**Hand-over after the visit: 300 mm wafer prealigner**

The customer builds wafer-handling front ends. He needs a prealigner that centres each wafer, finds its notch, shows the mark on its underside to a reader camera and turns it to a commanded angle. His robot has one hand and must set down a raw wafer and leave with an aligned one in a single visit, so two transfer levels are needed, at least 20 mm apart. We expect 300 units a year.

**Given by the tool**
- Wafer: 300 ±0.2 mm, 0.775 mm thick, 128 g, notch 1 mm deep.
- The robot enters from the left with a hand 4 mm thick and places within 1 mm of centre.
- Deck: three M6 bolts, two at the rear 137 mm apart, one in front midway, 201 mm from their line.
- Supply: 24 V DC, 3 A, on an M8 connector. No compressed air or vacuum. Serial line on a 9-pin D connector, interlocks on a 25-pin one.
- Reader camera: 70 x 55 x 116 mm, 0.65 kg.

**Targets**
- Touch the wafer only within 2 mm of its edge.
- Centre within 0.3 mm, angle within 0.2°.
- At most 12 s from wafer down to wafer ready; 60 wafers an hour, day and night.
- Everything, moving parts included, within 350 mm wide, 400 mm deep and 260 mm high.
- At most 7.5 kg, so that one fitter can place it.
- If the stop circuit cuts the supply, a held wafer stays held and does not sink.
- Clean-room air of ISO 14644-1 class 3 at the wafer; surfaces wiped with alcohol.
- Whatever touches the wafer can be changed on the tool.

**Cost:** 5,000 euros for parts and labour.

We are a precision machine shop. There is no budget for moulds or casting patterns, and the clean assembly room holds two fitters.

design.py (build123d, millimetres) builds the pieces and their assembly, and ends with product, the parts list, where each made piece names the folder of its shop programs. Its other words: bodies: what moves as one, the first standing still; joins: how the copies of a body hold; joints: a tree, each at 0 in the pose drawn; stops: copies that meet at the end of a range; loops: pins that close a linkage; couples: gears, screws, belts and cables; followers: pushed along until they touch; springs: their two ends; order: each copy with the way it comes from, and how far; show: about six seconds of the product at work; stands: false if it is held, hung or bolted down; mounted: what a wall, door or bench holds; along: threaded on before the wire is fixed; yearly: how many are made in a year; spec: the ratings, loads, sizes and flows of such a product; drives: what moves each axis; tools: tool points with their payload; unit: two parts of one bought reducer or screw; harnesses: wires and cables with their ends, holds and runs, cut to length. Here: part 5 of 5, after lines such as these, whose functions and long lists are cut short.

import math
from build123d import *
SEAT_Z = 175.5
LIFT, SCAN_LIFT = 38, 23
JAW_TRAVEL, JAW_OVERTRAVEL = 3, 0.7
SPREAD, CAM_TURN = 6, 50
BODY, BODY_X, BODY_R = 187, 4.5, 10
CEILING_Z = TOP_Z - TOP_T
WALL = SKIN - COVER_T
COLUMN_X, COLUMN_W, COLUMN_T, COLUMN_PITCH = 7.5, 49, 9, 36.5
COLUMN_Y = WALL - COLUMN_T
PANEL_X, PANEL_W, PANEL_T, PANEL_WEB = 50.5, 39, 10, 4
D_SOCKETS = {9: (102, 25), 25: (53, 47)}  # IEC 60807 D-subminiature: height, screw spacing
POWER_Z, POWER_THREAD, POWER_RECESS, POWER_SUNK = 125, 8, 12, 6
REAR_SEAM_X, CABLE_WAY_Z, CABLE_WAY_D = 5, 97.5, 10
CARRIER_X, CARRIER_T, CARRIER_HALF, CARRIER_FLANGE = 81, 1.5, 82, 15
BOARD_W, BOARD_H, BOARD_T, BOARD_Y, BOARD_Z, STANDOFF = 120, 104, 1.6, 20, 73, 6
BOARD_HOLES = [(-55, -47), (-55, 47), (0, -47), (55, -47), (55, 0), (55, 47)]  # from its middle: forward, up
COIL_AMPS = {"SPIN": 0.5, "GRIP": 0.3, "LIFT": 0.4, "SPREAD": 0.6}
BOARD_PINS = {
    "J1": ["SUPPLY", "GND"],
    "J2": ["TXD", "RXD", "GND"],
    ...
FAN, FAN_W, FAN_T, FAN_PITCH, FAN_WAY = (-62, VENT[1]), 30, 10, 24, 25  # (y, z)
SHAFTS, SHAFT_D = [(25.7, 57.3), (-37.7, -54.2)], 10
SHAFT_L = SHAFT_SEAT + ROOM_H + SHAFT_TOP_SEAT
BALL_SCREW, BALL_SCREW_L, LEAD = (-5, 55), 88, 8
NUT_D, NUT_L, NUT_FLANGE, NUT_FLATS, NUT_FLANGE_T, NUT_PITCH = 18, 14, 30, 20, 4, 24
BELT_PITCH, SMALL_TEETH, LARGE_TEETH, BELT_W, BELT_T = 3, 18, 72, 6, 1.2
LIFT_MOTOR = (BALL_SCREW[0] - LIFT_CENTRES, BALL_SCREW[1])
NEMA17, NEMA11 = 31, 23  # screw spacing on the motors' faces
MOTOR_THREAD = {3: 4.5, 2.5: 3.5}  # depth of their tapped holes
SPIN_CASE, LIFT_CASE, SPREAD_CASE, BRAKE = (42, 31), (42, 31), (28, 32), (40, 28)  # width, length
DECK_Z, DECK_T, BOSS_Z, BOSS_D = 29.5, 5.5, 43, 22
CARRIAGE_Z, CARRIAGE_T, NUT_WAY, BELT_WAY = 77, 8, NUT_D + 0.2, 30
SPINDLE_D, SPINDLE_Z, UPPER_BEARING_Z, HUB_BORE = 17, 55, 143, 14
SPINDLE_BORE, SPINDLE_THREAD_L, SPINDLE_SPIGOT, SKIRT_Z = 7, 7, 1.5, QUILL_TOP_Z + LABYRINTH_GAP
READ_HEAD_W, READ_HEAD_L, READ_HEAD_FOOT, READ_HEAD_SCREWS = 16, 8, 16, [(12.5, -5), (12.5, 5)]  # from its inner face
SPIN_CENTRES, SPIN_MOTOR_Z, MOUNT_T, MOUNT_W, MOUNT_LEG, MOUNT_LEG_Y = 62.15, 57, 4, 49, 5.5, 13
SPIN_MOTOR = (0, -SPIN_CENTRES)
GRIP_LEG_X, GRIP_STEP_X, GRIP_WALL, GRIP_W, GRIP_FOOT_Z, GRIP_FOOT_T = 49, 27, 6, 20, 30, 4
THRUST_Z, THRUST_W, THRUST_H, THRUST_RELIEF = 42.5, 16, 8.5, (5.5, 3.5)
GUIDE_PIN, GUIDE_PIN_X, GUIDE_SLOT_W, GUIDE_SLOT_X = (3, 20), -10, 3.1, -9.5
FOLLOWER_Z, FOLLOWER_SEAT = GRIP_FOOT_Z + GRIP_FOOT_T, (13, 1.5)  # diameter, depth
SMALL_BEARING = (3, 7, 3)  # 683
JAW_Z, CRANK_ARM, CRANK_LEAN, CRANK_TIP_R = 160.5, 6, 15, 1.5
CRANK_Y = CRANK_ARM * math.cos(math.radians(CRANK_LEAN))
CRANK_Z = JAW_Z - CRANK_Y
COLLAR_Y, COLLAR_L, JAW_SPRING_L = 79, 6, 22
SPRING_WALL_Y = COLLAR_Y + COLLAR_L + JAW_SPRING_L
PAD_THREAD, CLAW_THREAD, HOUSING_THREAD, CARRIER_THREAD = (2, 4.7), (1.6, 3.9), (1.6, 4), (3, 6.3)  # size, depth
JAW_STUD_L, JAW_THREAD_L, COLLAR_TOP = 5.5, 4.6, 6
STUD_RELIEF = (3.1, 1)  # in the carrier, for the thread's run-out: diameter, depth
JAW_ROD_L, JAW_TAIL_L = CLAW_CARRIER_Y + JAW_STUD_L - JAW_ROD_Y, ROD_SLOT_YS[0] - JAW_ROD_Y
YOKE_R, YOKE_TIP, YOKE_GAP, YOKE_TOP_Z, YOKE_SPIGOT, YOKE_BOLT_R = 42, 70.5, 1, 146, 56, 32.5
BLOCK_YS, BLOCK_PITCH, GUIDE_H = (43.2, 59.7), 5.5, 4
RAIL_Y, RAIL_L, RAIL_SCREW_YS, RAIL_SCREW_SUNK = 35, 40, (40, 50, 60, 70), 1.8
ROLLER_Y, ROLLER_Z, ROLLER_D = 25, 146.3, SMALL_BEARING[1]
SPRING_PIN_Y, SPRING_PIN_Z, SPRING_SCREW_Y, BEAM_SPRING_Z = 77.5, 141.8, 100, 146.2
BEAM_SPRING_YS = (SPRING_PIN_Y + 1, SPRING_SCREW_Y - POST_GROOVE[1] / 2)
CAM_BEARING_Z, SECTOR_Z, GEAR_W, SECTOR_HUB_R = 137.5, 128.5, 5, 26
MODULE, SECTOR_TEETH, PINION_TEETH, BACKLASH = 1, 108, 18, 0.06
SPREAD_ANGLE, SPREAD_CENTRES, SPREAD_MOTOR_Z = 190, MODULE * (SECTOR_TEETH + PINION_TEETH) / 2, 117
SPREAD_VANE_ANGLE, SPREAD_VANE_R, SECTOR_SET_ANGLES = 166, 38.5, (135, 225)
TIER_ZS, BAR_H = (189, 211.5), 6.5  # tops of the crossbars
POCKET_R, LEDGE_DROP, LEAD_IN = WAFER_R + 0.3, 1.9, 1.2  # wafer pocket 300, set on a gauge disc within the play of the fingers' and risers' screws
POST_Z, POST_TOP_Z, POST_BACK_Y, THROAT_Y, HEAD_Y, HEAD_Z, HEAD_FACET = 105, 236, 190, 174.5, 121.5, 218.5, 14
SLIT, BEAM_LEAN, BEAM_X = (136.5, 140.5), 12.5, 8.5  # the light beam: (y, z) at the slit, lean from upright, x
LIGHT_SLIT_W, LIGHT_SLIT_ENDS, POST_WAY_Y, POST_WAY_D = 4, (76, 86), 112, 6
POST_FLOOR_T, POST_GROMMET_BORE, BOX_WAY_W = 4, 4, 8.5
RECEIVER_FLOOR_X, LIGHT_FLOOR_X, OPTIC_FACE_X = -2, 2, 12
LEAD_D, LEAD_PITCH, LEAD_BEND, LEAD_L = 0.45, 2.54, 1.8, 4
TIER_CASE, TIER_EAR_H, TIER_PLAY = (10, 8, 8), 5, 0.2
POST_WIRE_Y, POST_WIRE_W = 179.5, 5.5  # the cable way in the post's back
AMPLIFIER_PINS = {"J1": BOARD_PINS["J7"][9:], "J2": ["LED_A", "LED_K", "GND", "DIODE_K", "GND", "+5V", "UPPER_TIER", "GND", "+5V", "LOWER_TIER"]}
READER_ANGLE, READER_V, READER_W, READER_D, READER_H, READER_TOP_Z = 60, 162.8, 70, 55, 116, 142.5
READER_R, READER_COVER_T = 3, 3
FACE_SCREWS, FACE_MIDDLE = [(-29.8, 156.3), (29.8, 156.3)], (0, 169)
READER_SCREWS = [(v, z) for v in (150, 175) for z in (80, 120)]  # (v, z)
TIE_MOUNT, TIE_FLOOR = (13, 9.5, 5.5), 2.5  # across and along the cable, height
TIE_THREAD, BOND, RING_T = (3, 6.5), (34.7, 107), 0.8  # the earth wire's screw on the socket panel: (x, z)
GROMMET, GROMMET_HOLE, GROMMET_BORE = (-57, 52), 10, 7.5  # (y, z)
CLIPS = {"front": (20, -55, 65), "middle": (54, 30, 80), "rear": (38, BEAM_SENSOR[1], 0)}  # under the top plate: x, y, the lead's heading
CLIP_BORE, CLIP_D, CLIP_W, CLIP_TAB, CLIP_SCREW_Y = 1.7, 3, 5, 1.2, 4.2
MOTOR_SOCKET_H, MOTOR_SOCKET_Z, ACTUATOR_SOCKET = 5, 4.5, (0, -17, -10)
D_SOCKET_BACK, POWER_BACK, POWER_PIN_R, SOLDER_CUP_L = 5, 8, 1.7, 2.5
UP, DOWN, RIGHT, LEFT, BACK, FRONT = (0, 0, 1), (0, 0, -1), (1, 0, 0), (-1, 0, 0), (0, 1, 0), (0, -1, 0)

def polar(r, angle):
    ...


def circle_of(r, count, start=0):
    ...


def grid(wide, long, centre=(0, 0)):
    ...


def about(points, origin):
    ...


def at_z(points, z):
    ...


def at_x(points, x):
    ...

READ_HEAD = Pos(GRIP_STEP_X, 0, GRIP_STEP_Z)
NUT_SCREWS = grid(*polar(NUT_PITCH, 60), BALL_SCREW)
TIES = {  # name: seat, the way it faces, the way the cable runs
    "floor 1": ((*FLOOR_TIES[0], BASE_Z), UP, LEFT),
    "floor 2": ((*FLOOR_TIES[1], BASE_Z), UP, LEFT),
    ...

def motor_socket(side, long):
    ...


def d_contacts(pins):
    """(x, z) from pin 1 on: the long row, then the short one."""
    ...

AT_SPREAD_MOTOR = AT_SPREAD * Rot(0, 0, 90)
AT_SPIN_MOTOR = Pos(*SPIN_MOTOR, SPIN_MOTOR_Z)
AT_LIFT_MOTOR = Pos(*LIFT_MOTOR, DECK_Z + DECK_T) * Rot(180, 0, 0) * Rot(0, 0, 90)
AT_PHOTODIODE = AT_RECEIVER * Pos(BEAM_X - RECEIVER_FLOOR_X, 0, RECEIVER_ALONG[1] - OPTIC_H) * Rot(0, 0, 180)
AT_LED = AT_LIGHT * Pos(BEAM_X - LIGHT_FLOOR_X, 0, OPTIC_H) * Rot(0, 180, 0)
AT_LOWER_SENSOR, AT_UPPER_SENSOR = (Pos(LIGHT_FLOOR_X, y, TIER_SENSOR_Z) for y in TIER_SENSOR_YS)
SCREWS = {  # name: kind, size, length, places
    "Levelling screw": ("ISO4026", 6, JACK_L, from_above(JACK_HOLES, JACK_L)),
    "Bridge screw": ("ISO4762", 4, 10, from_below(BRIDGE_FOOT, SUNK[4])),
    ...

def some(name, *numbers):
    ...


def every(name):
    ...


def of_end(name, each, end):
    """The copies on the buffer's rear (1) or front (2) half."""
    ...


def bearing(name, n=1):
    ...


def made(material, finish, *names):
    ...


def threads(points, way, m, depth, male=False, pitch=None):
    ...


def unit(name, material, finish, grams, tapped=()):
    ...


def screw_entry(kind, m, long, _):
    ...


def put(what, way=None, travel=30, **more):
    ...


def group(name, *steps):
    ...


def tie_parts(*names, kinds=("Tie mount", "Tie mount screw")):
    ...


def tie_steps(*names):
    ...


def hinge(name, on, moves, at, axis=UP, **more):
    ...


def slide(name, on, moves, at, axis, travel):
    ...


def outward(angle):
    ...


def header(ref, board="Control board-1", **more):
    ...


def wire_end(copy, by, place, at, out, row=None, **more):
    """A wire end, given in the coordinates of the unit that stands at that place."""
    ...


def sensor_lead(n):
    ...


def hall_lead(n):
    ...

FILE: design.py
def solder_cups(copy, y, z, contacts, used):
    pins = {str(pin): [PANEL_X + contacts[pin - 1][0], y, z + contacts[pin - 1][1]] for pin in used}
    return {"on": copy, "by": "solder", "at": [sum(c) / len(c) for c in zip(*pins.values())], "out": list(BACK), "pins": pins}


def ties(bundles, **more):
    """Holds on the tie mounts, for bundles of those diameters."""
    return {name: {"tie": tie_parts(name)[0], "at": list(Vector(seat) + Vector(way) * (TIE_MOUNT[2] + bundles[name] / 2)), "along": list(along), **more}
            for name, (seat, way, along) in TIES.items() if name in bundles}


def wires(ref, first, to, size, colours, amps, pins=None):
    """Wires from a header's pins, counted on from the first, to an end."""
    return [[BOARD_PINS[ref][first + k - 1], f"{ref}.{first + k}", f"{to}.{pins[k] if pins else k + 1}", f"{size} {colour}", amps] for k, colour in enumerate(colours)]


ALUMINIUM, STAINLESS, FREE_STAINLESS, BEARING_STEEL = "aluminium 6061-T6", "stainless steel 304", "stainless steel 303", "bearing steel 100Cr6"
SATIN, BRIGHT, BEIGE, BLACK = "anodised aluminium", "stainless steel", "#c4bba3 plastic", "black plastic"
SPIN_MOTOR_NAME = "stepper motor NEMA 17, 24 V 1 A 0.2 N m"
LIFT_MOTOR_NAME = "stepper motor NEMA 17, 24 V 1 A 0.2 N m, with power-off brake 24 V 2 W 0.1 N m"
SPREAD_MOTOR_NAME = "stepper motor NEMA 11, 24 V 0.6 A 0.06 N m"
ACTUATOR_NAME = "captive linear stepper actuator 26 mm, 24 V 0.3 A 20 N, plain 3 mm tip"
BALL_SCREW_NAME = "ball screw 8 x 8 with flanged nut, flange tapped M3, end machined"
GUIDE_NAME = "miniature linear guide size 3, rail 40 with two long blocks"
READER_NAME = "wafer mark reader camera 24 V 5 W"
STANDOFFS = some("Standoff", *range(1, len(BOARD_HOLES) + 1))
HALVES = ((1, "rear", 1), (2, "front", -1))  # copy number, name, side in y

pieces = {
    **made(ALUMINIUM, SATIN, "Base plate", "Top plate", "Rear column", "Socket panel", "Square post", "Round post", "Lift bridge", "Carriage", "Quill",
           "Spindle pulley", "Motor mount", "Grip bracket", "Thrust block", "Spider", "Hub cap", "Fixed arm", "Grip arm", "Jaw housing", "Claw carrier",
           "Yoke", "Cam cover", "Sector gear", "Spread bracket", "Beam", "Riser", "Crossbar", "Sensor post", "Junction box", "Reader bracket", "Fan duct"),
    **made("aluminium 5052-H32", SATIN, "Board carrier", "Sensor lid"),
    **made(STAINLESS, BRIGHT, "Left cover", "Right cover", "Jaw cover", "Vane", "Bearing retainer", "Bell crank", "Jaw spring", "Beam spring", "Follower spring"),
    **made(FREE_STAINLESS, BRIGHT, "Spindle", "Push rod", "Jaw rod", "Jaw collar", "Cam ring", "Pinion", "Spindle sleeve"),
    **made("PEEK", BEIGE, "Rim pad", "Claw", "Rest fork", "Finger"),
    **made("FR4", "green plastic", "Control board", "Edge amplifier"),
    **made(ALUMINIUM, "black anodised aluminium", "Light holder", "Receiver holder", "Reader hanger"),
    **{name: screw_entry(*entry) for name, entry in SCREWS.items()},
    **{f"{name} {ring}": {"bought": f"BEARING {size}"} for name, size in (("Spindle bearing", 6803), ("Thrust bearing", 683), ("Roller", 683)) for ring in ("inner", "outer")},
    "Screw bearing inner": unit("flanged ball bearing F686 ZZ, 6 x 13 x 5", BEARING_STEEL, BRIGHT, 1),
    "Screw bearing outer": unit("flanged ball bearing F686 ZZ, 6 x 13 x 5", BEARING_STEEL, BRIGHT, 2),
    "Cam bearing inner": unit("thin-section ball bearing 6708 ZZ, 40 x 50 x 6", BEARING_STEEL, BRIGHT, 9),
    "Cam bearing outer": unit("thin-section ball bearing 6708 ZZ, 40 x 50 x 6", BEARING_STEEL, BRIGHT, 14),
    "Standoff": {"bought": f"STANDOFF M3x{STANDOFF}"},
    "Clinch nut M3": {"bought": "CLINCH M3"},
    "Clinch nut M4": {"bought": "CLINCH M4"},
    "Post washer": {"bought": "ISO7089 M4", "material": STAINLESS, "finish": BRIGHT},
    "Slot washer": {"bought": "ISO7089 M3", "material": STAINLESS, "finish": BRIGHT},
    "Pad washer": unit("plain washer 2.2 x 6 x 0.4", STAINLESS, BRIGHT, 0.08),
    "Screw spacer": unit("ground bearing spacer 6 x 8 x 3.5", FREE_STAINLESS, BRIGHT, 0.6),
    "Wave washer": {**unit("bearing preload wave washer 21 x 25.6 x 0.3, 30 N at 1.5 high", "stainless spring steel 301", BRIGHT, 0.4), "flexible": True},
    "Grip magnet": {"bought": "MAGNET 3x3"},
    "Beam magnet": {"bought": "MAGNET 1.5x3"},
    "Crank pin": unit("hardened ground pin 2 x 16", "stainless steel 440C", BRIGHT, 0.39),
    "Guide pin": {"bought": "ISO2338 3x20", "material": STAINLESS, "finish": BRIGHT},
    "Post dowel": {"bought": "ISO2338 3x8", "material": STAINLESS, "finish": BRIGHT},
    "Roller pin": {"bought": "ISO2338 3x6"},
    "Spring pin": unit("spring anchor pin 2.01 x 6 with hook groove", STAINLESS, BRIGHT, 0.14),
    "Tie mount": unit("screw-on cable tie mount 13 x 9.5, for M3", "PA6", "white plastic", 0.4),
    "Cable clip": unit("screw-on cable clip 1.7, for M2", "PA6", "white plastic", 0.06),
    "Grommet": unit("grommet 7.5 for a 10 mm hole in 1.5 mm sheet", "rubber EPDM", "black rubber", 0.4),
    "Post grommet": unit("grommet 4 for a 6 mm hole in a 4 mm wall", "rubber EPDM", "black rubber", 0.1),
    "Fan": unit("fan 30 x 30 x 10, 24 V 1 W", "PBT-GF30", BLACK, 8),
    "Serial socket": unit("D-sub 9 panel socket, solder cups", "steel DC01", "nickel", 7),
    "Signal socket": unit("D-sub 25 panel socket, solder cups", "steel DC01", "nickel", 13),
    "Power socket": unit("M8 panel connector, 4 pins, 30 V 4 A", "brass C360", "nickel", 6, threads([(0, 0, 0)], DOWN, 8, 8, True, 1)),
    "Socket screw": unit("D-sub jack screw M3x5", "brass C360", "nickel", 1, threads([(0, 0, 0)], DOWN, 3, 5, True)),
    "Slot sensor": unit("slot photo sensor, 6 mm gap, 5 to 24 V 15 mA, with lead", "PBT-GF30", BLACK, 3),
    "Hall sensor": unit("linear Hall sensor, flanged, 20 mT each way, 5 V 10 mA, with lead", "PBT-GF30", BLACK, 1),
    "Tier sensor": unit("convergent reflective wafer sensor, 3 to 15 mm, 5 V 20 mA, with lead", "PBT-GF30", BLACK, 1.5),
    "Lower tier sensor": unit("convergent reflective wafer sensor, 25 to 37 mm, 5 V 20 mA, with lead", "PBT-GF30", BLACK, 1.5),
    "Encoder ring": unit("absolute magnetic encoder ring 40 x 64 x 2", "stainless steel 430", BRIGHT, 26),
    "Read head": unit("absolute magnetic encoder read head, 18 bit, 0.05 degree, SPI, 5 V 120 mA, with screened high-flex lead", "PBT-GF30", BLACK, 4),
    "Lift motor": unit(LIFT_MOTOR_NAME, "electrical steel M400-50A", "black paint", 440, threads(at_z(grid(NEMA17, NEMA17), 0), DOWN, 3, MOTOR_THREAD[3])),
    "Lift motor shaft": unit(LIFT_MOTOR_NAME, FREE_STAINLESS, BRIGHT, 7),
    "Spin motor": unit(SPIN_MOTOR_NAME, "electrical steel M400-50A", "black paint", 220, threads(at_z(grid(NEMA17, NEMA17), 0), DOWN, 3, MOTOR_THREAD[3])),
    "Spin motor shaft": unit(SPIN_MOTOR_NAME, FREE_STAINLESS, BRIGHT, 6),
    "Spread motor": unit(SPREAD_MOTOR_NAME, "electrical steel M400-50A", "black paint", 105, threads(at_z(grid(NEMA11, NEMA11), 0), DOWN, 2.5, MOTOR_THREAD[2.5])),
    "Spread motor shaft": unit(SPREAD_MOTOR_NAME, FREE_STAINLESS, BRIGHT, 5),
    "Grip actuator": unit(ACTUATOR_NAME, "steel DC01", "zinc steel", 42),
    "Grip plunger": unit(ACTUATOR_NAME, FREE_STAINLESS, BRIGHT, 3),
    "Ball screw": unit(BALL_SCREW_NAME, BEARING_STEEL, BRIGHT, 39, threads([(0, 0, DECK_Z - BOSS_Z + 1)], DOWN, 6, 6, True, 0.75)),
    "Ball nut": unit(BALL_SCREW_NAME, BEARING_STEEL, BRIGHT, 35, threads(at_z(about(NUT_SCREWS, BALL_SCREW), 0), DOWN, 3, NUT_FLANGE_T)),
    "Screw locknut": unit("bearing locknut M6 x 0.75", STAINLESS, BRIGHT, 2, threads([(0, 0, 0)], DOWN, 6, 4.5, pitch=0.75)),
    "Spindle locknut": unit("self-locking bearing nut M17 x 1", STAINLESS, BRIGHT, 13, threads([(0, 0, 0)], DOWN, SPINDLE_D, 5, pitch=1)),
    "Small pulley": unit("timing pulley 3M, 18 teeth, flanged, bore 5", ALUMINIUM, SATIN, 6, threads([(6.5, 0, 2.75)], LEFT, 3, 4.5)),
    "Plain pulley": unit("timing pulley 3M, 18 teeth, no flanges, bore 5", ALUMINIUM, SATIN, 5, threads([(6.5, 0, 2.75)], LEFT, 3, 4.5)),
    "Lift belt": unit("timing belt 162-3M-6", "rubber PU", "black rubber", 3),
    "Spin belt": unit("timing belt 270-3M-6", "rubber PU", "black rubber", 4),
    "Guide shaft": unit("hardened ground shaft 10 x 131, ends tapped", "hardened shaft steel", "chrome", 78, threads([(0, 0, 0)], UP, 4, 10) + threads([(0, 0, SHAFT_L)], DOWN, 3, 8)),
    "Ball bushing": unit("linear ball bushing 10 x 19 x 55 with oval flange and pilot, wiper seals, clean-room grease", BEARING_STEEL, BRIGHT, 85),
    "Lower bumper": unit("urethane bumper sleeve 9.7 x 16 x 21", "rubber PU", "black rubber", 3.2),
    "Upper bumper": unit("urethane bumper sleeve 9.7 x 16 x 13", "rubber PU", "black rubber", 2),
    "Push rod bush": unit("dry polymer plain bush 4 x 8 x 6", "PEEK", BEIGE, 0.3),
    "Jaw rod bush": unit("dry polymer plain bush 3 x 4.5 x 5", "PEEK", BEIGE, 0.1),
    "Jaw nose bush": unit("dry polymer plain bush 4 x 5.5 x 4", "PEEK", BEIGE, 0.1),
    "Guide rail": unit(GUIDE_NAME, "stainless steel 440C", BRIGHT, 2.2, threads([(0, y - RAIL_Y, 0) for y in RAIL_SCREW_YS], UP, 1.6, 2.6)),
    "Guide block": unit(GUIDE_NAME, "stainless steel 440C", BRIGHT, 1.6, threads([(0, s * BLOCK_PITCH / 2, GUIDE_H) for s in (-1, 1)], DOWN, 2, 1.37)),
    "Edge light": unit("red point-source LED with collimating lens, TO-18, 2 V 20 mA", "nickel alloy Kovar", "nickel", 0.3),
    "Edge receiver": unit("PIN photodiode with lens, TO-18", "nickel alloy Kovar", "nickel", 0.3),
    "Amplifier spacer": unit("round spacer 3.5 x 2.2 x 5", "brass C360", "nickel", 0.25),
    "Reader": unit(READER_NAME, ALUMINIUM, "#1c1c1e paint", 625, threads(at_x(about(READER_SCREWS, (READER_V, READER_TOP_Z)), READER_W / 2), LEFT, 4, 7.5)
                   + threads(at_z(about(FACE_SCREWS, (0, READER_V)), -READER_COVER_T), DOWN, 3, 7)
                   + threads(at_z(about([FACE_MIDDLE], (0, READER_V)), -READER_COVER_T), DOWN, 2.5, 7)),
    "Reader cover": unit(READER_NAME, ALUMINIUM, "#38383a paint", 25),
    "Reader window": unit(READER_NAME, "glass", "#0b1650 plastic", 3),
}
pieces["Spindle"]["threads"] = threads([(0, 0, 0)], UP, SPINDLE_D, SPINDLE_THREAD_L, True, 1)
pieces["Jaw rod"]["threads"] = threads([(0, 0, JAW_ROD_L)], DOWN, 3, JAW_THREAD_L, True)
pieces["Claw carrier"]["threads"] = threads([(0, STUD_RELIEF[1], 0)], BACK, CARRIER_THREAD[0], CARRIER_THREAD[1] - STUD_RELIEF[1])

bodies = {
    "frame": ["Base plate-1"],
    "carriage": ["Carriage-1", "Quill-1", "Ball nut-1", "Motor mount-1", "Spin motor-1", "Spin belt-1", "Grip bracket-1", "Grip actuator-1",
                 *some("Ball bushing", 1, 2), *some("Spindle bearing outer", 1, 2), "Wave washer-1", "Guide pin-1", "Follower spring-1",
                 "Read head-1", *every("Read head screw"), "Hall sensor-3", *some("Hall sensor screw", 5, 6),
                 *every("Bushing screw"), *every("Ball nut screw"), *every("Quill screw"), *every("Mount screw"), *every("Spin motor screw"),
                 *every("Grip bracket screw"), *every("Actuator screw"), *some("Slot washer", 5, 6, 7, 8), *tie_parts("motor mount", "grip bracket")],
    "lift screw": ["Ball screw-1", "Screw locknut-1", "Screw spacer-1", "Plain pulley-1", "Pulley set screw-3", *some("Screw bearing inner", 1, 2)],
    "lift rotor": ["Lift motor shaft-1", "Small pulley-2", "Pulley set screw-2"],
    "chuck": ["Spindle-1", "Spindle pulley-1", "Spindle locknut-1", "Spindle set screw-1", "Spindle sleeve-1", "Crank pin-1", "Spider-1", "Hub cap-1", "Grip arm-1",
              "Encoder ring-1", *every("Encoder ring screw"), *every("Crank set screw"),
              "Rest fork-1", "Fork screw-1", "Jaw housing-1", "Jaw rod bush-1", "Jaw nose bush-1", "Jaw spring-1", "Housing end screw-1", "Jaw cover-1", *every("Jaw cover screw"),
              *[copy for name in ("Spindle bearing inner", "Push rod bush", "Fixed arm", "Rim pad", "Pad washer") for copy in some(name, 1, 2)],
              *every("Hub screw"), *every("Hub cap screw"), *every("Arm screw"), *every("Grip arm screw"), *every("Pad screw"), *every("Housing screw")],
    "spin rotor": ["Spin motor shaft-1", "Small pulley-1", "Pulley set screw-1"],
    "plunger": ["Grip plunger-1"],
    "thrust block": ["Thrust block-1", "Thrust bearing outer-1", "Grip magnet-1"],
    "push rod": ["Push rod-1", "Thrust bearing inner-1"],
    "crank": ["Bell crank-1"],
    "jaw": ["Jaw rod-1", "Jaw collar-1", "Collar set screw-1", "Claw carrier-1", "Claw-1", "Claw screw-1"],
    "cam": ["Cam ring-1", "Cam bearing inner-1", "Sector gear-1", "Vane-1", *every("Vane screw"), *every("Sector set screw")],
    "spread rotor": ["Spread motor shaft-1", "Pinion-1", "Pinion set screw-1"],
    **{f"{name} beam": [copy for piece, each in (("Beam", 1), ("Guide block", 2), ("Beam screw", 4), ("Roller pin", 1), ("Roller inner", 1), ("Spring screw", 1), ("Riser", 1),
                                                 ("Beam magnet", 2), ("Riser screw", 4), ("Crossbar", 2), ("Crossbar screw", 4), ("Finger", 4), ("Finger screw", 4)) for copy in of_end(piece, each, n)]
       for n, name, _ in HALVES},
    **{f"{name} roller": [f"Roller outer-{n}"] for n, name, _ in HALVES},
}

order = [
    put("Base plate-1"), put(every("Levelling screw"), UP), *tie_steps("floor 1", "floor 2"),
    group("lift drive",
          put("Lift bridge-1"), put(bearing("Screw bearing", 2), UP), put(["Ball screw-1", "Ball nut-1"], UP, 40),
          put("Screw spacer-1", DOWN), put(bearing("Screw bearing", 1), DOWN), put("Screw locknut-1", DOWN),
          put(["Lift motor-1", "Lift motor shaft-1"], UP), put(some("Slot washer", 1, 2, 3, 4), DOWN), put(every("Lift motor screw"), DOWN),
          put("Small pulley-2", DOWN), put("Lift belt-1", in_place="threaded"),  # hung slack over this one pulley
          put("Plain pulley-1", DOWN), put(some("Pulley set screw", 2, 3), FRONT)),
    put("@lift drive", UP), put(every("Bridge screw"), DOWN),
    put(some("Guide shaft", 1, 2), UP), put(every("Shaft screw"), DOWN), put(some("Lower bumper", 1, 2), UP, 135),
    group("spindle",
          put("Spindle-1"), put("Push rod bush-1", DOWN), put("Push rod bush-2", UP), put("Bell crank-1", UP),
          put("Crank set screw-2", LEFT), put("Crank pin-1", RIGHT), put("Crank set screw-1", RIGHT)),
    group("spindle pulley", put("Spindle pulley-1"), put("Encoder ring-1", DOWN), put(every("Encoder ring screw"), DOWN)),
    group("spin drive",
          put("Motor mount-1"), put(["Spin motor-1", "Spin motor shaft-1"], DOWN), put(every("Spin motor screw"), UP),
          put("Small pulley-1", UP), put("Pulley set screw-1", FRONT), *tie_steps("motor mount"),
          put("Spin belt-1", in_place="threaded")),  # hung slack over this one pulley; it slides up onto the spindle's as the drive goes on
    group("push rod", put("Thrust block-1"), put("Grip magnet-1", UP), put(bearing("Thrust bearing"), UP), put("Push rod-1", UP)),
    group("grip drive",
          put("Grip bracket-1"), put("Hall sensor-3", LEFT, 60), put(some("Hall sensor screw", 5, 6), LEFT, 60), put("Read head-1", UP), put(every("Read head screw"), UP),
          put("Guide pin-1", UP), put(["Grip actuator-1", "Grip plunger-1"], DOWN), put(every("Actuator screw"), DOWN),
          put("Follower spring-1", UP), put("@push rod", UP, 40), *tie_steps("grip bracket")),
    group("carriage",
          put("Carriage-1"), put("Quill-1", UP), put(every("Quill screw"), DOWN), put(bearing("Spindle bearing", 2), UP), put("@spindle", UP, 110),
          put("Spindle sleeve-1", DOWN, 95), put("Wave washer-1", DOWN, 35), put(bearing("Spindle bearing", 1), DOWN),
          put("@spindle pulley", DOWN), put("Spindle locknut-1", DOWN), put("Spindle set screw-1", RIGHT, 45),
          put(some("Ball bushing", 1, 2), DOWN), put(every("Bushing screw"), DOWN, 70),
          put("@spin drive", DOWN), put(some("Slot washer", 5, 6, 7, 8), UP), put(every("Mount screw"), UP),
          put("@grip drive", path=[[0, 0, -110]]), put(every("Grip bracket screw"), UP)),
    put("@carriage", UP, 130), put(every("Ball nut screw"), UP, 60), put(some("Upper bumper", 1, 2), UP),
    group("sockets", put("Socket panel-1"), put(["Serial socket-1", "Signal socket-1", "Power socket-1"], FRONT), put(some("Socket screw", 1, 2, 3, 4), FRONT),
          *tie_steps("panel"), put("Bond screw-1", BACK)),
    put("@sockets", FRONT), put("Round post-1", UP, 130), put(some("Base screw", 3, 4, 5), DOWN),
    group("controller",
          put("Board carrier-1"), put(STANDOFFS, RIGHT), put(some("Clinch nut M3", 1, 2), LEFT), put("Clinch nut M3-3", RIGHT), put("Clinch nut M4-1", DOWN),
          put("Grommet-1", RIGHT), *tie_steps("carrier"),
          put("Fan-1", RIGHT), put("Fan duct-1", RIGHT), put(every("Fan screw"), RIGHT), put("Control board-1", LEFT), put(every("Board screw"), LEFT)),
    put("@controller", RIGHT), put(every("Carrier screw"), UP, 135),
    *[group(f"{name} beam",
            put(f"Beam-{n}"), put(of_end("Beam magnet", 2, n), DOWN), put(f"Roller pin-{n}", DOWN), put(bearing("Roller", n), DOWN), put(f"Spring screw-{n}", UP),
            put(f"Riser-{n}", UP), put(of_end("Riser screw", 4, n), DOWN),
            put(of_end("Crossbar", 2, n), (0, -side, 0)), put(of_end("Crossbar screw", 4, n), (0, side, 0)),
            put(of_end("Finger", 4, n), path=[[0, 0, 6], [0, -side * 30, 0]]), put(of_end("Finger screw", 4, n), path=[[0, 0, 8], [0, side * 20, 0]]))
      for n, name, side in HALVES],
    group("buffer",
          put("Yoke-1"), put(bearing("Cam bearing"), UP), put("Bearing retainer-1", UP), put(every("Retainer screw"), UP),
          put("Cam ring-1", UP), put(some("Spring pin", 1, 2), UP),
          *[put([f"Guide rail-{n}", *of_end("Guide block", 2, n)], UP) for n, _, _ in HALVES], put(every("Rail screw"), DOWN),
          put(some("Beam spring", 1, 2), UP), put("@rear beam", UP), put("@front beam", UP), put(every("Beam screw"), UP)),
    group("sector", put("Sector gear-1"), put("Vane-1", DOWN), put(every("Vane screw"), DOWN)),
    group("spread drive",
          put("Spread bracket-1"), put(["Spread motor-1", "Spread motor shaft-1"], DOWN), put(every("Spread motor screw"), UP),
          put("Pinion-1", UP), put("Pinion set screw-1", outward(SPREAD_ANGLE + 90))),
    group("top",
          put("Top plate-1"), put("@buffer", UP), put(every("Yoke screw"), UP), put("@sector", DOWN),
          *[put(f"Sector set screw-{n}", outward(SPREAD_ANGLE + angle)) for n, angle in enumerate(SECTOR_SET_ANGLES, 1)],
          put("@spread drive", DOWN), put(every("Spread bracket screw"), UP), put("Cam cover-1", UP), put(every("Cam cover screw"), UP),
          put(some("Hall sensor", 1, 2) + some("Cable clip", 1, 2, 3), DOWN), put(some("Hall sensor screw", 1, 2, 3, 4) + every("Clip screw"), DOWN)),
    put("@top", UP, 90), put(some("Top plate screw", 3, 4, 5, 6, 7), UP),
    group("square post", put("Square post-1"), put("Slot sensor-4", RIGHT), put(some("Sensor screw", 7, 8), RIGHT), *tie_steps("post 1", "post 2")),
    put("@square post", LEFT, 40), put("Base screw-6", DOWN), put(some("Post washer", 1, 2), UP), put(every("Post screw"), UP), put(every("Plug screw"), UP),
    group("jaw rod", put("Jaw rod-1"), put("Claw carrier-1", BACK)),  # tightened with the rod in a collet
    group("jaw",
          put("Jaw housing-1"), put("Jaw rod bush-1", FRONT), put("Jaw nose bush-1", BACK), put("Jaw collar-1", UP), put("Jaw spring-1", UP),
          put("@jaw rod", BACK, 120), put("Collar set screw-1", UP),
          put("Jaw cover-1", DOWN), put(some("Jaw cover screw", 1, 2), LEFT), put(some("Jaw cover screw", 3, 4), RIGHT)),

    group("chuck",
          put("Spider-1"), put("@jaw", DOWN), put(every("Housing screw"), UP),
          put(["Grip arm-1", *some("Fixed arm", 1, 2)], UP), put(every("Arm screw") + every("Grip arm screw"), UP),
          put(["Rest fork-1", *some("Rim pad", 1, 2)], UP), put(some("Pad washer", 1, 2), DOWN), put(["Fork screw-1", *every("Pad screw")], DOWN),
          put("Housing end screw-1", UP), put("Claw-1", UP), put("Claw screw-1", DOWN)),
    put("@chuck", UP, 60), put(every("Hub screw"), UP), put("Hub cap-1", UP), put(every("Hub cap screw"), UP),
    group("receiver", put("Receiver holder-1"), put("Edge receiver-1", (0, *polar(-1, 90 - BEAM_LEAN)))),
    group("light", put("Light holder-1"), put("Edge light-1", (0, *polar(1, 90 - BEAM_LEAN)))),
    group("notch sensor",
          put("Sensor post-1"), put("Post grommet-1", UP), put("@receiver", RIGHT), put("@light", RIGHT), put(every("Receiver screw") + every("Light screw"), RIGHT),
          put("Tier sensor-1", RIGHT), put("Lower tier sensor-1", RIGHT), put(every("Tier sensor screw"), RIGHT), put("Sensor lid-1", RIGHT), put(every("Lid screw"), RIGHT)),
    group("column",
          put("Rear column-1"), put(some("Post dowel", 1, 2), BACK), put(some("Amplifier spacer", 1, 2), BACK), put("Edge amplifier-1", BACK), put(every("Amplifier screw"), BACK),
          put("@notch sensor", BACK), put(every("Sensor post screw"), FRONT),
          put(some("Slot sensor", 1, 2, 3), FRONT), put(some("Sensor screw", 1, 2, 3, 4, 5, 6), FRONT), *tie_steps("column")),
    put("@column", BACK, 110), put(some("Base screw", 1, 2), DOWN), put(some("Top plate screw", 1, 2), UP),
    put("Left cover-1", LEFT, 150),
    group("right cover", put("Right cover-1"), put("Clinch nut M4-2", LEFT), put("Earth screw-1", RIGHT)),
    put("@right cover", RIGHT, 100), put(some("Cover screw", 1, 2, 3, 4), FRONT), put(some("Cover screw", 5, 6), BACK),
    put("Junction box-1", BACK, 100), put(every("Box screw"), BACK),
    group("reader",
          put(["Reader-1", "Reader window-1", "Reader cover-1"]), put(every("Reader face screw") + every("Reader middle screw"), UP),
          put("Reader hanger-1", outward(READER_ANGLE - 90)), put(every("Reader screw"), outward(READER_ANGLE - 90)),
          put("Reader bracket-1", UP), put(every("Hanger screw"), DOWN)),
    put("@reader", outward(READER_ANGLE - 30), 100), put(every("Bracket screw"), UP),
]

COIL_COLOURS, SENSOR_COLOURS = ("black", "green", "red", "blue"), ("brown", "blue", "black")
WITH_BOARD = {"after": "Carrier screw-1"}
SERIAL_PINS, SIGNAL_PINS = (2, 3, 5), (12, 11, 24, 10, 9, 22)
D_CUPS_Y, POWER_CUPS_Y = D_SOCKET_BACK + SOLDER_CUP_L - WALL, POWER_SUNK + POWER_BACK + SOLDER_CUP_L - WALL

# Supply: 24 V DC, 3 A from the host, through the power socket to the control board (2 A time-lag fuse, reverse diode, 5 V and 3.3 V regulators).
# Brake and fan share a 0.5 A fuse, and the 5 V that leaves the board has another.
# The host's stop circuit cuts this supply: the lift's brake then closes and the jaw spring keeps the wafer.
# Four stepper drivers feed the motors and the grip actuator, two low-side switches the brake and the fan; with all running, 1.5 A flow.
# The lift's motor runs at 0.4 A and stalls at 57 N; the drivers of lift and spread report a stall, which stops all axes.
# The spin motor runs at 0.5 A, for 0.38 N m at most: the wafer's share of that is less than the grip carries.
# Encoder, sensors and edge amplifier run on 5 V.
# The encoder is absolute and reads the spindle itself; its lead has its own plug, and a screen that is grounded at the board.
# The chuck spins only while the claw reads JAW_OVERTRAVEL, as taught on a gauge wafer; 0 is no wafer or a perched one, and more is a claw that has stuck.
# The beams spread only while neither tier's sensor sees a wafer.
# A gripped wafer passes either tier only while both beams read spread, and is let go only while both read shut.
# Unless they read spread, it moves only as far as one of the lift's three sensors stays dark, which keeps it off the fingers.
# The claw shuts before each rise from lift 0. If it finds a wafer, or the light beam finds one that no tier's sensor sees, the lift waits for spread beams.
# After a stop, an arm in line with a finger means lift 0 or SCAN_LIFT, where the chuck turns clear first. The lift then homes on the edge of the sensor that is dark.
# If none is and the beams read spread, it homes upward. If they don't, the claw opens and the lift creeps down, which leaves a wafer on the tier beneath it.
# The fan draws air down through the gap round the quill and blows it out through its duct and the vents.
# The reader has its own lead to the host, from the socket in its outer side.
harnesses = [
    {"name": "Fan lead", "after": "Board screw-1",
     "ends": {"J5": header("J5"), "fan": wire_end("Fan-1", "lead", Pos(CARRIER_X + CARRIER_T, *FAN), (7, 5, FAN_W / 2), UP, BACK, pitch=1)},
     "runs": [["fan", 36, [CARRIER_X + 1, *GROMMET], "J5"]],
     "wires": wires("J5", 1, "fan", "AWG28", ("red", "black"), 0.05)},
    {"name": "Sockets", "after": tie_parts("panel")[1],
     "ends": {**{ref: header(ref, **WITH_BOARD) for ref in ("J1", "J2", "J3")},
              "power": solder_cups("Power socket-1", POWER_CUPS_Y, POWER_Z, circle_of(POWER_PIN_R, 4, 45), (1, 3, 4)),
              "serial": solder_cups("Serial socket-1", D_CUPS_Y, D_SOCKETS[9][0], d_contacts(9), SERIAL_PINS),
              "signal": solder_cups("Signal socket-1", D_CUPS_Y, D_SOCKETS[25][0], d_contacts(25), SIGNAL_PINS),
              "bond": {"on": "Bond screw-1", "by": "ring M3", "at": [BOND[0], PANEL_T - WALL, BOND[1]], "out": list(UP), "row": list(BACK)}},
     "holds": {**ties({"panel": 3.2}), "gather": {"at": [53, -64, 82], "along": list(BACK)}, "fan out": {"at": [53, -44, 82], "along": list(BACK)}},
     "runs": [["power", 35, "bond"], ["power", 36, "panel", 30, "gather"], ["serial", 33, "gather"], ["signal", 30, "gather"],
              {"via": ["gather", 20, "fan out"], "cover": "shrink"}, ["fan out", 38, "J1"], ["fan out", 28, "J2"], ["fan out", 30, "J3"]],
     "wires": [*wires("J1", 1, "power", "AWG22", ("red", "black"), 3, (1, 3)), ["PE", "power.4", "bond.1", "AWG22 green-yellow"],
               *wires("J2", 1, "serial", "AWG26", ("orange", "yellow", "black"), 0.01, SERIAL_PINS),
               *wires("J3", 1, "signal", "AWG26", ("white", "grey", "brown", "green", "violet", "blue"), 0.02, SIGNAL_PINS)]},
    {"name": "Carriage", "after": "Grip bracket screw-1",
     "ends": {"J4": header("J4", **WITH_BOARD), "J9": header("J9", **WITH_BOARD), "claw": hall_lead(3),
              "spin": wire_end("Spin motor-1", "JST PH 4", AT_SPIN_MOTOR, motor_socket(*SPIN_CASE), RIGHT, BACK),
              "encoder": wire_end("Read head-1", "lead", READ_HEAD, (READ_HEAD_L / 2, -READ_HEAD_W / 2, 5), FRONT, RIGHT, pitch=0.9),
              "grip": wire_end("Grip actuator-1", "JST ZH 4", Pos(0, 0, GRIP_FOOT_Z), ACTUATOR_SOCKET, FRONT, RIGHT)},
     "holds": {**ties({"carrier": 5.4}, **WITH_BOARD), **ties({"motor mount": 5.4, "grip bracket": 1.8}), "fork": {"at": [30, -28, 20], "along": list(BACK)}},
     "runs": [["J4", 55, "carrier"], ["J9", 35, "carrier"], {"via": ["carrier", 105, [53, -57, 111], "motor mount"], "cover": "braid"},
              ["motor mount", 38, "spin"], ["motor mount", 65, "fork", 26, "grip bracket", 15, "claw"], ["fork", 39, "grip"], ["motor mount", 75, "encoder"]],
     "wires": [*wires("J4", 1, "grip", "AWG28 flex", COIL_COLOURS, COIL_AMPS["GRIP"]), *wires("J4", 5, "spin", "AWG26 flex", COIL_COLOURS, COIL_AMPS["SPIN"]),
               *wires("J4", 9, "claw", "AWG28 flex", SENSOR_COLOURS, 0.01)],
     "cables": [{"kind": "5x0.05 screened robot cable", "d": 2.6, "from": "J9", "to": "encoder",
                 "cores": [[net, str(pin), str(pin), colour, 0.12] for pin, (net, colour) in enumerate(zip(BOARD_PINS["J9"], ("red", "black", "white", "yellow", "orange", "bare")), 1)]}]},
    {"name": "Frame", "after": "Post screw-1",
     "ends": {"J6": header("J6"), "cam": sensor_lead(4),
              "lift": wire_end("Lift motor-1", "JST PH 4", AT_LIFT_MOTOR, motor_socket(*LIFT_CASE), RIGHT, BACK),
              "brake": wire_end("Lift motor-1", "lead", AT_LIFT_MOTOR, (BRAKE[0] / 2, 0, -LIFT_CASE[1] - BRAKE[1] / 2), RIGHT, UP, pitch=1.1),
              "spread": wire_end("Spread motor-1", "JST PH 4", AT_SPREAD_MOTOR, motor_socket(*SPREAD_CASE), RIGHT, BACK)},
     "holds": ties({"floor 1": 4.2, "floor 2": 4.2, "post 1": 4.2, "post 2": 1.8}),
     "runs": [["J6", 38, "floor 1", 76, "floor 2", 55, "post 1", 61, "post 2", 28, "cam"], ["post 1", 24, "lift"], ["post 1", 45, "brake"], ["post 1", 90, [-57, -25, 75], "spread"]],
     "wires": [*wires("J6", 1, "spread", "AWG26", COIL_COLOURS, COIL_AMPS["SPREAD"]), *wires("J6", 5, "lift", "AWG26", COIL_COLOURS, COIL_AMPS["LIFT"]),
               *wires("J6", 9, "brake", "AWG26", ("yellow", "white"), 0.09), *wires("J6", 11, "cam", "AWG28 flex", SENSOR_COLOURS, 0.015)]},
    {"name": "Beam sensors", "after": "Clip screw-1",
     "ends": {"J8": header("J8", after="Top plate screw-3"), **{f"{name} beam": hall_lead(n) for n, name, _ in HALVES}},
     "holds": {name: {"by": f"Cable clip-{n}", "at": [x, y, CEILING_Z - CLIP_D / 2], "along": list(outward(heading))} for n, (name, (x, y, heading)) in enumerate(CLIPS.items(), 1)},
     "runs": [["front beam", 33, "front", 93, "middle", 64, "J8"], ["rear beam", 27, "rear", 64, "J8"]],
     "wires": [*wires("J8", 1, "rear beam", "AWG28 flex", SENSOR_COLOURS, 0.01), *wires("J8", 4, "front beam", "AWG28 flex", SENSOR_COLOURS, 0.01)]},
    {"name": "Sensor head", "after": "Tier sensor screw-1",
     "ends": {"amplifier": header("J2", "Edge amplifier-1", after="Sensor post screw-1", fitted_in_place=True),
              **{name: wire_end(copy, "lead", place, (7, 0, TIER_CASE[2]), UP, RIGHT, pitch=0.8)
                 for name, copy, place in (("upper tier", "Tier sensor-1", AT_UPPER_SENSOR), ("lower tier", "Lower tier sensor-1", AT_LOWER_SENSOR))},
              **{name: wire_end(f"Edge {name}-1", "solder", place, (0, LEAD_L, -LEAD_BEND), BACK, RIGHT, pitch=LEAD_PITCH)
                 for name, place in (("light", AT_LED), ("receiver", AT_PHOTODIODE))}},
     "holds": {**{name: {"by": "glue", "on": "Sensor post-1", "at": [LIGHT_FLOOR_X + 0.8, POST_WIRE_Y, z], "along": list(DOWN)} for name, z in (("upper", 210), ("lower", 150))},
               "way": {"at": [REAR_SEAM_X, POST_WAY_Y + 8, POST_Z + 9], "along": list(FRONT)}},
     "runs": [["upper tier", 60, [4.5, 149, 233], [4.5, 160, 232], "upper"], ["lower tier", 67, [9, 140, 233], [6.5, 149, 233], [6.5, 160, 232], "upper"],
              ["light", 32, "upper", 61, "lower", 78, [5, 157, 134], [5, 139, 115.5], "way"], ["receiver", 22, "way"],
              ["way", 45, *[[REAR_SEAM_X, POST_WAY_Y, POST_Z + z] for z in (POST_FLOOR_T, 0)], "amplifier"]],
     "wires": [[net, f"amplifier.{pin}", to, f"AWG30 PTFE {colour}", 0.02] for pin, (net, to, colour) in enumerate(
         zip(AMPLIFIER_PINS["J2"], ("light.1", "light.2", "receiver.1", "receiver.2", *[f"{tier} tier.{n}" for tier in ("upper", "lower") for n in (2, 1, 3)]),
             ("red", "grey", "white", "violet", *("blue", "brown", "black") * 2)), 1)]},
    {"name": "Column", "after": tie_parts("column")[1],
     "ends": {"J7": header("J7", after="Top plate screw-1"), "low": sensor_lead(1), "high": sensor_lead(2), "scan": sensor_lead(3),
              "amplifier": header("J1", "Edge amplifier-1", fitted_in_place=True)},
     "holds": ties({"column": 3.8}),
     "runs": [["J7", 43, "column", 42, [REAR_SEAM_X, COLUMN_Y + COLUMN_T / 2, CABLE_WAY_Z], "amplifier"], ["column", 45, "low"], ["column", 60, "high"], ["column", 45, "scan"]],
     "wires": [*wires("J7", 1, "low", "AWG28 flex", SENSOR_COLOURS, 0.015), *wires("J7", 4, "high", "AWG28 flex", SENSOR_COLOURS, 0.015),
               *wires("J7", 7, "scan", "AWG28 flex", SENSOR_COLOURS, 0.015), *wires("J7", 10, "amplifier", "AWG28", ("red", "black", "yellow", "white", "green", "grey"), 0.08)]},
]

product = {
    "name": "Edge-grip prealigner with two-tier buffer for 300 mm wafers",
    "yearly": 300,
    "pieces": pieces,
    "bodies": bodies,
    "joins": [[a, b, "press"] for a, b in (
        *[(copy, "Board carrier-1") for copy in (*STANDOFFS, *some("Clinch nut M3", 1, 2, 3), "Clinch nut M4-1")],
        ("Clinch nut M4-2", "Right cover-1"), ("Guide pin-1", "Grip bracket-1"),
        ("Spindle bearing outer-2", "Quill-1"), ("Screw bearing inner-2", "Ball screw-1"),  # the like rings of the lower bearings slide
        ("Thrust bearing outer-1", "Thrust block-1"), ("Thrust bearing inner-1", "Push rod-1"),
        ("Cam bearing outer-1", "Yoke-1"), ("Cam bearing inner-1", "Cam ring-1"),
        ("Jaw rod bush-1", "Jaw housing-1"), ("Jaw nose bush-1", "Jaw housing-1"),
        *[pair for n in (1, 2) for pair in (
            (f"Screw bearing outer-{n}", "Lift bridge-1"), (f"Spindle bearing inner-{n}", "Spindle-1"),
            (f"Push rod bush-{n}", "Spindle-1"),
            (f"Lower bumper-{n}", f"Guide shaft-{n}"), (f"Upper bumper-{n}", f"Guide shaft-{n}"),
            (f"Post dowel-{n}", "Rear column-1"), (f"Spring pin-{n}", "Yoke-1"),
            (f"Roller pin-{n}", f"Beam-{n}"), (f"Roller inner-{n}", f"Roller pin-{n}"))])]
    + [["Edge light-1", "Light holder-1", "glue"], ["Edge receiver-1", "Receiver holder-1", "glue"], ["Grip magnet-1", "Thrust block-1", "glue"],
       *[[copy, f"Beam-{n}", "glue"] for n, _, _ in HALVES for copy in of_end("Beam magnet", 2, n)]],
    "joints": [
        slide("lift", "frame", "carriage", (*SHAFTS[0], CARRIAGE_Z), UP, LIFT),
        hinge("lift screw", "frame", "lift screw", (*BALL_SCREW, BOSS_Z)),
        hinge("lift motor", "frame", "lift rotor", (*LIFT_MOTOR, DECK_Z + DECK_T)),
        hinge("spin", "carriage", "chuck", (0, 0, UPPER_BEARING_Z)),  # the controller turns it at lift 0 or SCAN_LIFT, and lifts where no arm meets a finger
        hinge("spin motor", "carriage", "spin rotor", (*SPIN_MOTOR, SPIN_MOTOR_Z)),
        slide("grip", "carriage", "plunger", (0, 0, GRIP_FOOT_Z), UP, JAW_TRAVEL),
        slide("push rod", "chuck", "push rod", (0, 0, SPINDLE_Z), UP, JAW_TRAVEL),  # the round rod is also free to turn
        hinge("thrust bearing", "push rod", "thrust block", (0, 0, THRUST_Z + THRUST_H - SMALL_BEARING[2] / 2)),
        hinge("crank", "chuck", "crank", (0, CRANK_Y, CRANK_Z), LEFT, range=[0, 2 * CRANK_LEAN]),
        slide("jaw", "chuck", "jaw", (0, COLLAR_Y, JAW_Z), BACK, JAW_TRAVEL),
        hinge("spread", "frame", "cam", (0, 0, CAM_BEARING_Z), DOWN, range=[0, CAM_TURN]),
        hinge("spread motor", "frame", "spread rotor", (*polar(SPREAD_CENTRES, SPREAD_ANGLE), SPREAD_MOTOR_Z)),
        *[slide(f"{name} beam", "frame", f"{name} beam", (0, side * BLOCK_YS[0], YOKE_TOP_Z + GUIDE_H / 2), (0, side, 0), SPREAD) for _, name, side in HALVES],
        *[hinge(f"{name} roller", f"{name} beam", f"{name} roller", (0, side * ROLLER_Y, ROLLER_Z)) for _, name, side in HALVES],
    ],
    "stops": [
        {"joint": "lift", "at": 0, "between": ["Ball bushing-1", "Lower bumper-1"]},
        {"joint": "lift", "at": LIFT, "between": ["Ball bushing-1", "Upper bumper-1"]},
        {"joint": "jaw", "at": 0, "between": ["Jaw collar-1", "Jaw housing-1"]},
    ],
    "loops": [{"between": ["thrust block", "carriage"], "type": "slot", "at": [GUIDE_PIN_X, 0, THRUST_Z + THRUST_H / 2], "axis": list(RIGHT), "along": list(UP)}],
    "couples": [
        {"follows": "lift screw", "drive": "lift", "ratio": -360 / LEAD, "between": ["Ball screw-1", "Ball nut-1"], "unit": True},
        {"follows": "lift motor", "drive": "lift screw", "ratio": 1, "between": ["Small pulley-2", "Plain pulley-1"], "belt": "Lift belt-1"},
        {"follows": "spin motor", "drive": "spin", "ratio": LARGE_TEETH / SMALL_TEETH, "between": ["Small pulley-1", "Spindle pulley-1"], "belt": "Spin belt-1"},
        {"follows": "spread motor", "drive": "spread", "ratio": SECTOR_TEETH / PINION_TEETH, "between": ["Pinion-1", "Sector gear-1"]},
    ],
    "followers": [
        {"joint": "push rod", "between": ["Thrust block-1", "Grip plunger-1"], "toward": -1},  # the jaw spring outweighs the follower spring
        {"joint": "crank", "between": ["Bell crank-1", "Push rod-1"], "toward": -1},
        {"joint": "jaw", "between": ["Jaw rod-1", "Bell crank-1"], "toward": -1},
        *[{"joint": f"{name} beam", "between": [f"Roller outer-{n}", "Cam ring-1"], "toward": -1} for n, name, _ in HALVES],  # the rollers also roll on the cam
    ],
    "springs": [
        {"copy": "Jaw spring-1", "from": ["jaw", [0, COLLAR_Y + COLLAR_L, JAW_Z]], "to": ["chuck", [0, SPRING_WALL_Y, JAW_Z]]},
        {"copy": "Follower spring-1", "from": ["carriage", [0, 0, FOLLOWER_Z]], "to": ["thrust block", [0, 0, THRUST_Z]]},
        *[{"copy": f"Beam spring-{n}", "from": ["frame", [0, side * BEAM_SPRING_YS[0], BEAM_SPRING_Z]], "to": [f"{name} beam", [0, side * BEAM_SPRING_YS[1], BEAM_SPRING_Z]]}
          for n, name, side in HALVES],
    ],
    "drives": [
        {"joint": "spin", "by": ["Spin motor-1", "Spin motor shaft-1"], "rated": 0.3, "peak": 0.38, "speed": 360, "brake": False},
        {"joint": "lift", "by": ["Lift motor-1", "Lift motor shaft-1"], "rated": 45, "peak": 57, "speed": 30, "brake": True},
        {"joint": "grip", "by": ["Grip actuator-1", "Grip plunger-1"], "rated": 20, "peak": 20, "speed": 10, "brake": False},
        {"joint": "spread", "by": ["Spread motor-1", "Spread motor shaft-1"], "rated": 0.3, "peak": 0.33, "speed": 120, "brake": False},
    ],
    "tools": [{"on": "Spider-1", "at": [0, 0, SEAT_Z], "payload_kg": 0.128}],
    "stands": False,
    "mounted": ["Base plate-1"],  # bolted to the host's deck, whose interlocked enclosure is the guard
    "harnesses": harnesses,
    "order": order,
    "show": [
        {"move": {"grip": JAW_TRAVEL}, "seconds": 0.3},
        {"move": {"lift": SCAN_LIFT}, "seconds": 0.8},
        {"move": {"grip": JAW_OVERTRAVEL}, "seconds": 0.3},  # the wafer stops the claw here, while the actuator runs on to 0
        {"move": {"spin": 360}, "seconds": 2},
        {"move": {"spread": CAM_TURN}, "seconds": 0.5},
        {"move": {"lift": LIFT}, "seconds": 0.6},
        {"move": {"spread": 0}, "seconds": 0.5},
        {"move": {"grip": JAW_TRAVEL}, "seconds": 0.3},
        {"move": {"lift": 0}, "seconds": 1.3},
    ],
    "spec": {
        "grams": 6000,
        "size": [288, 357, POST_TOP_Z],
        "volts": 24,
        "watts": 72,
        "wafer": 300,
        "rpm": 60,
        "range_c": [0, 40],
        "mates": [*[[f"Finger-{n}", "wafer pocket 300", [0, 0, z - LEDGE_DROP], list(UP)] for n, z in zip((1, 3), TIER_ZS)],  # four fingers and no ring
                  ["Rim pad-1", "edge grip for a 300 mm wafer", [0, 0, SEAT_Z], list(UP)],
                  ["Serial socket-1", "D-sub 9"], ["Signal socket-1", "D-sub 25"], ["Power socket-1", "IEC 61076-2-104 M8 connector"],
                  ["Base plate-1", "host's deck, on three M6 bolts", [BODY_X, 0, 0], list(DOWN)]],
        "work": [
            {"drive": "grip", "by": "motor", "out": "jaw", "travel": JAW_TRAVEL, "newtons": 5.7, "rated": 20},
            {"drive": "spread", "by": "motor", "out": "rear beam", "travel": SPREAD, "newtons": 2.5, "rated": 300},
        ],
    },
}
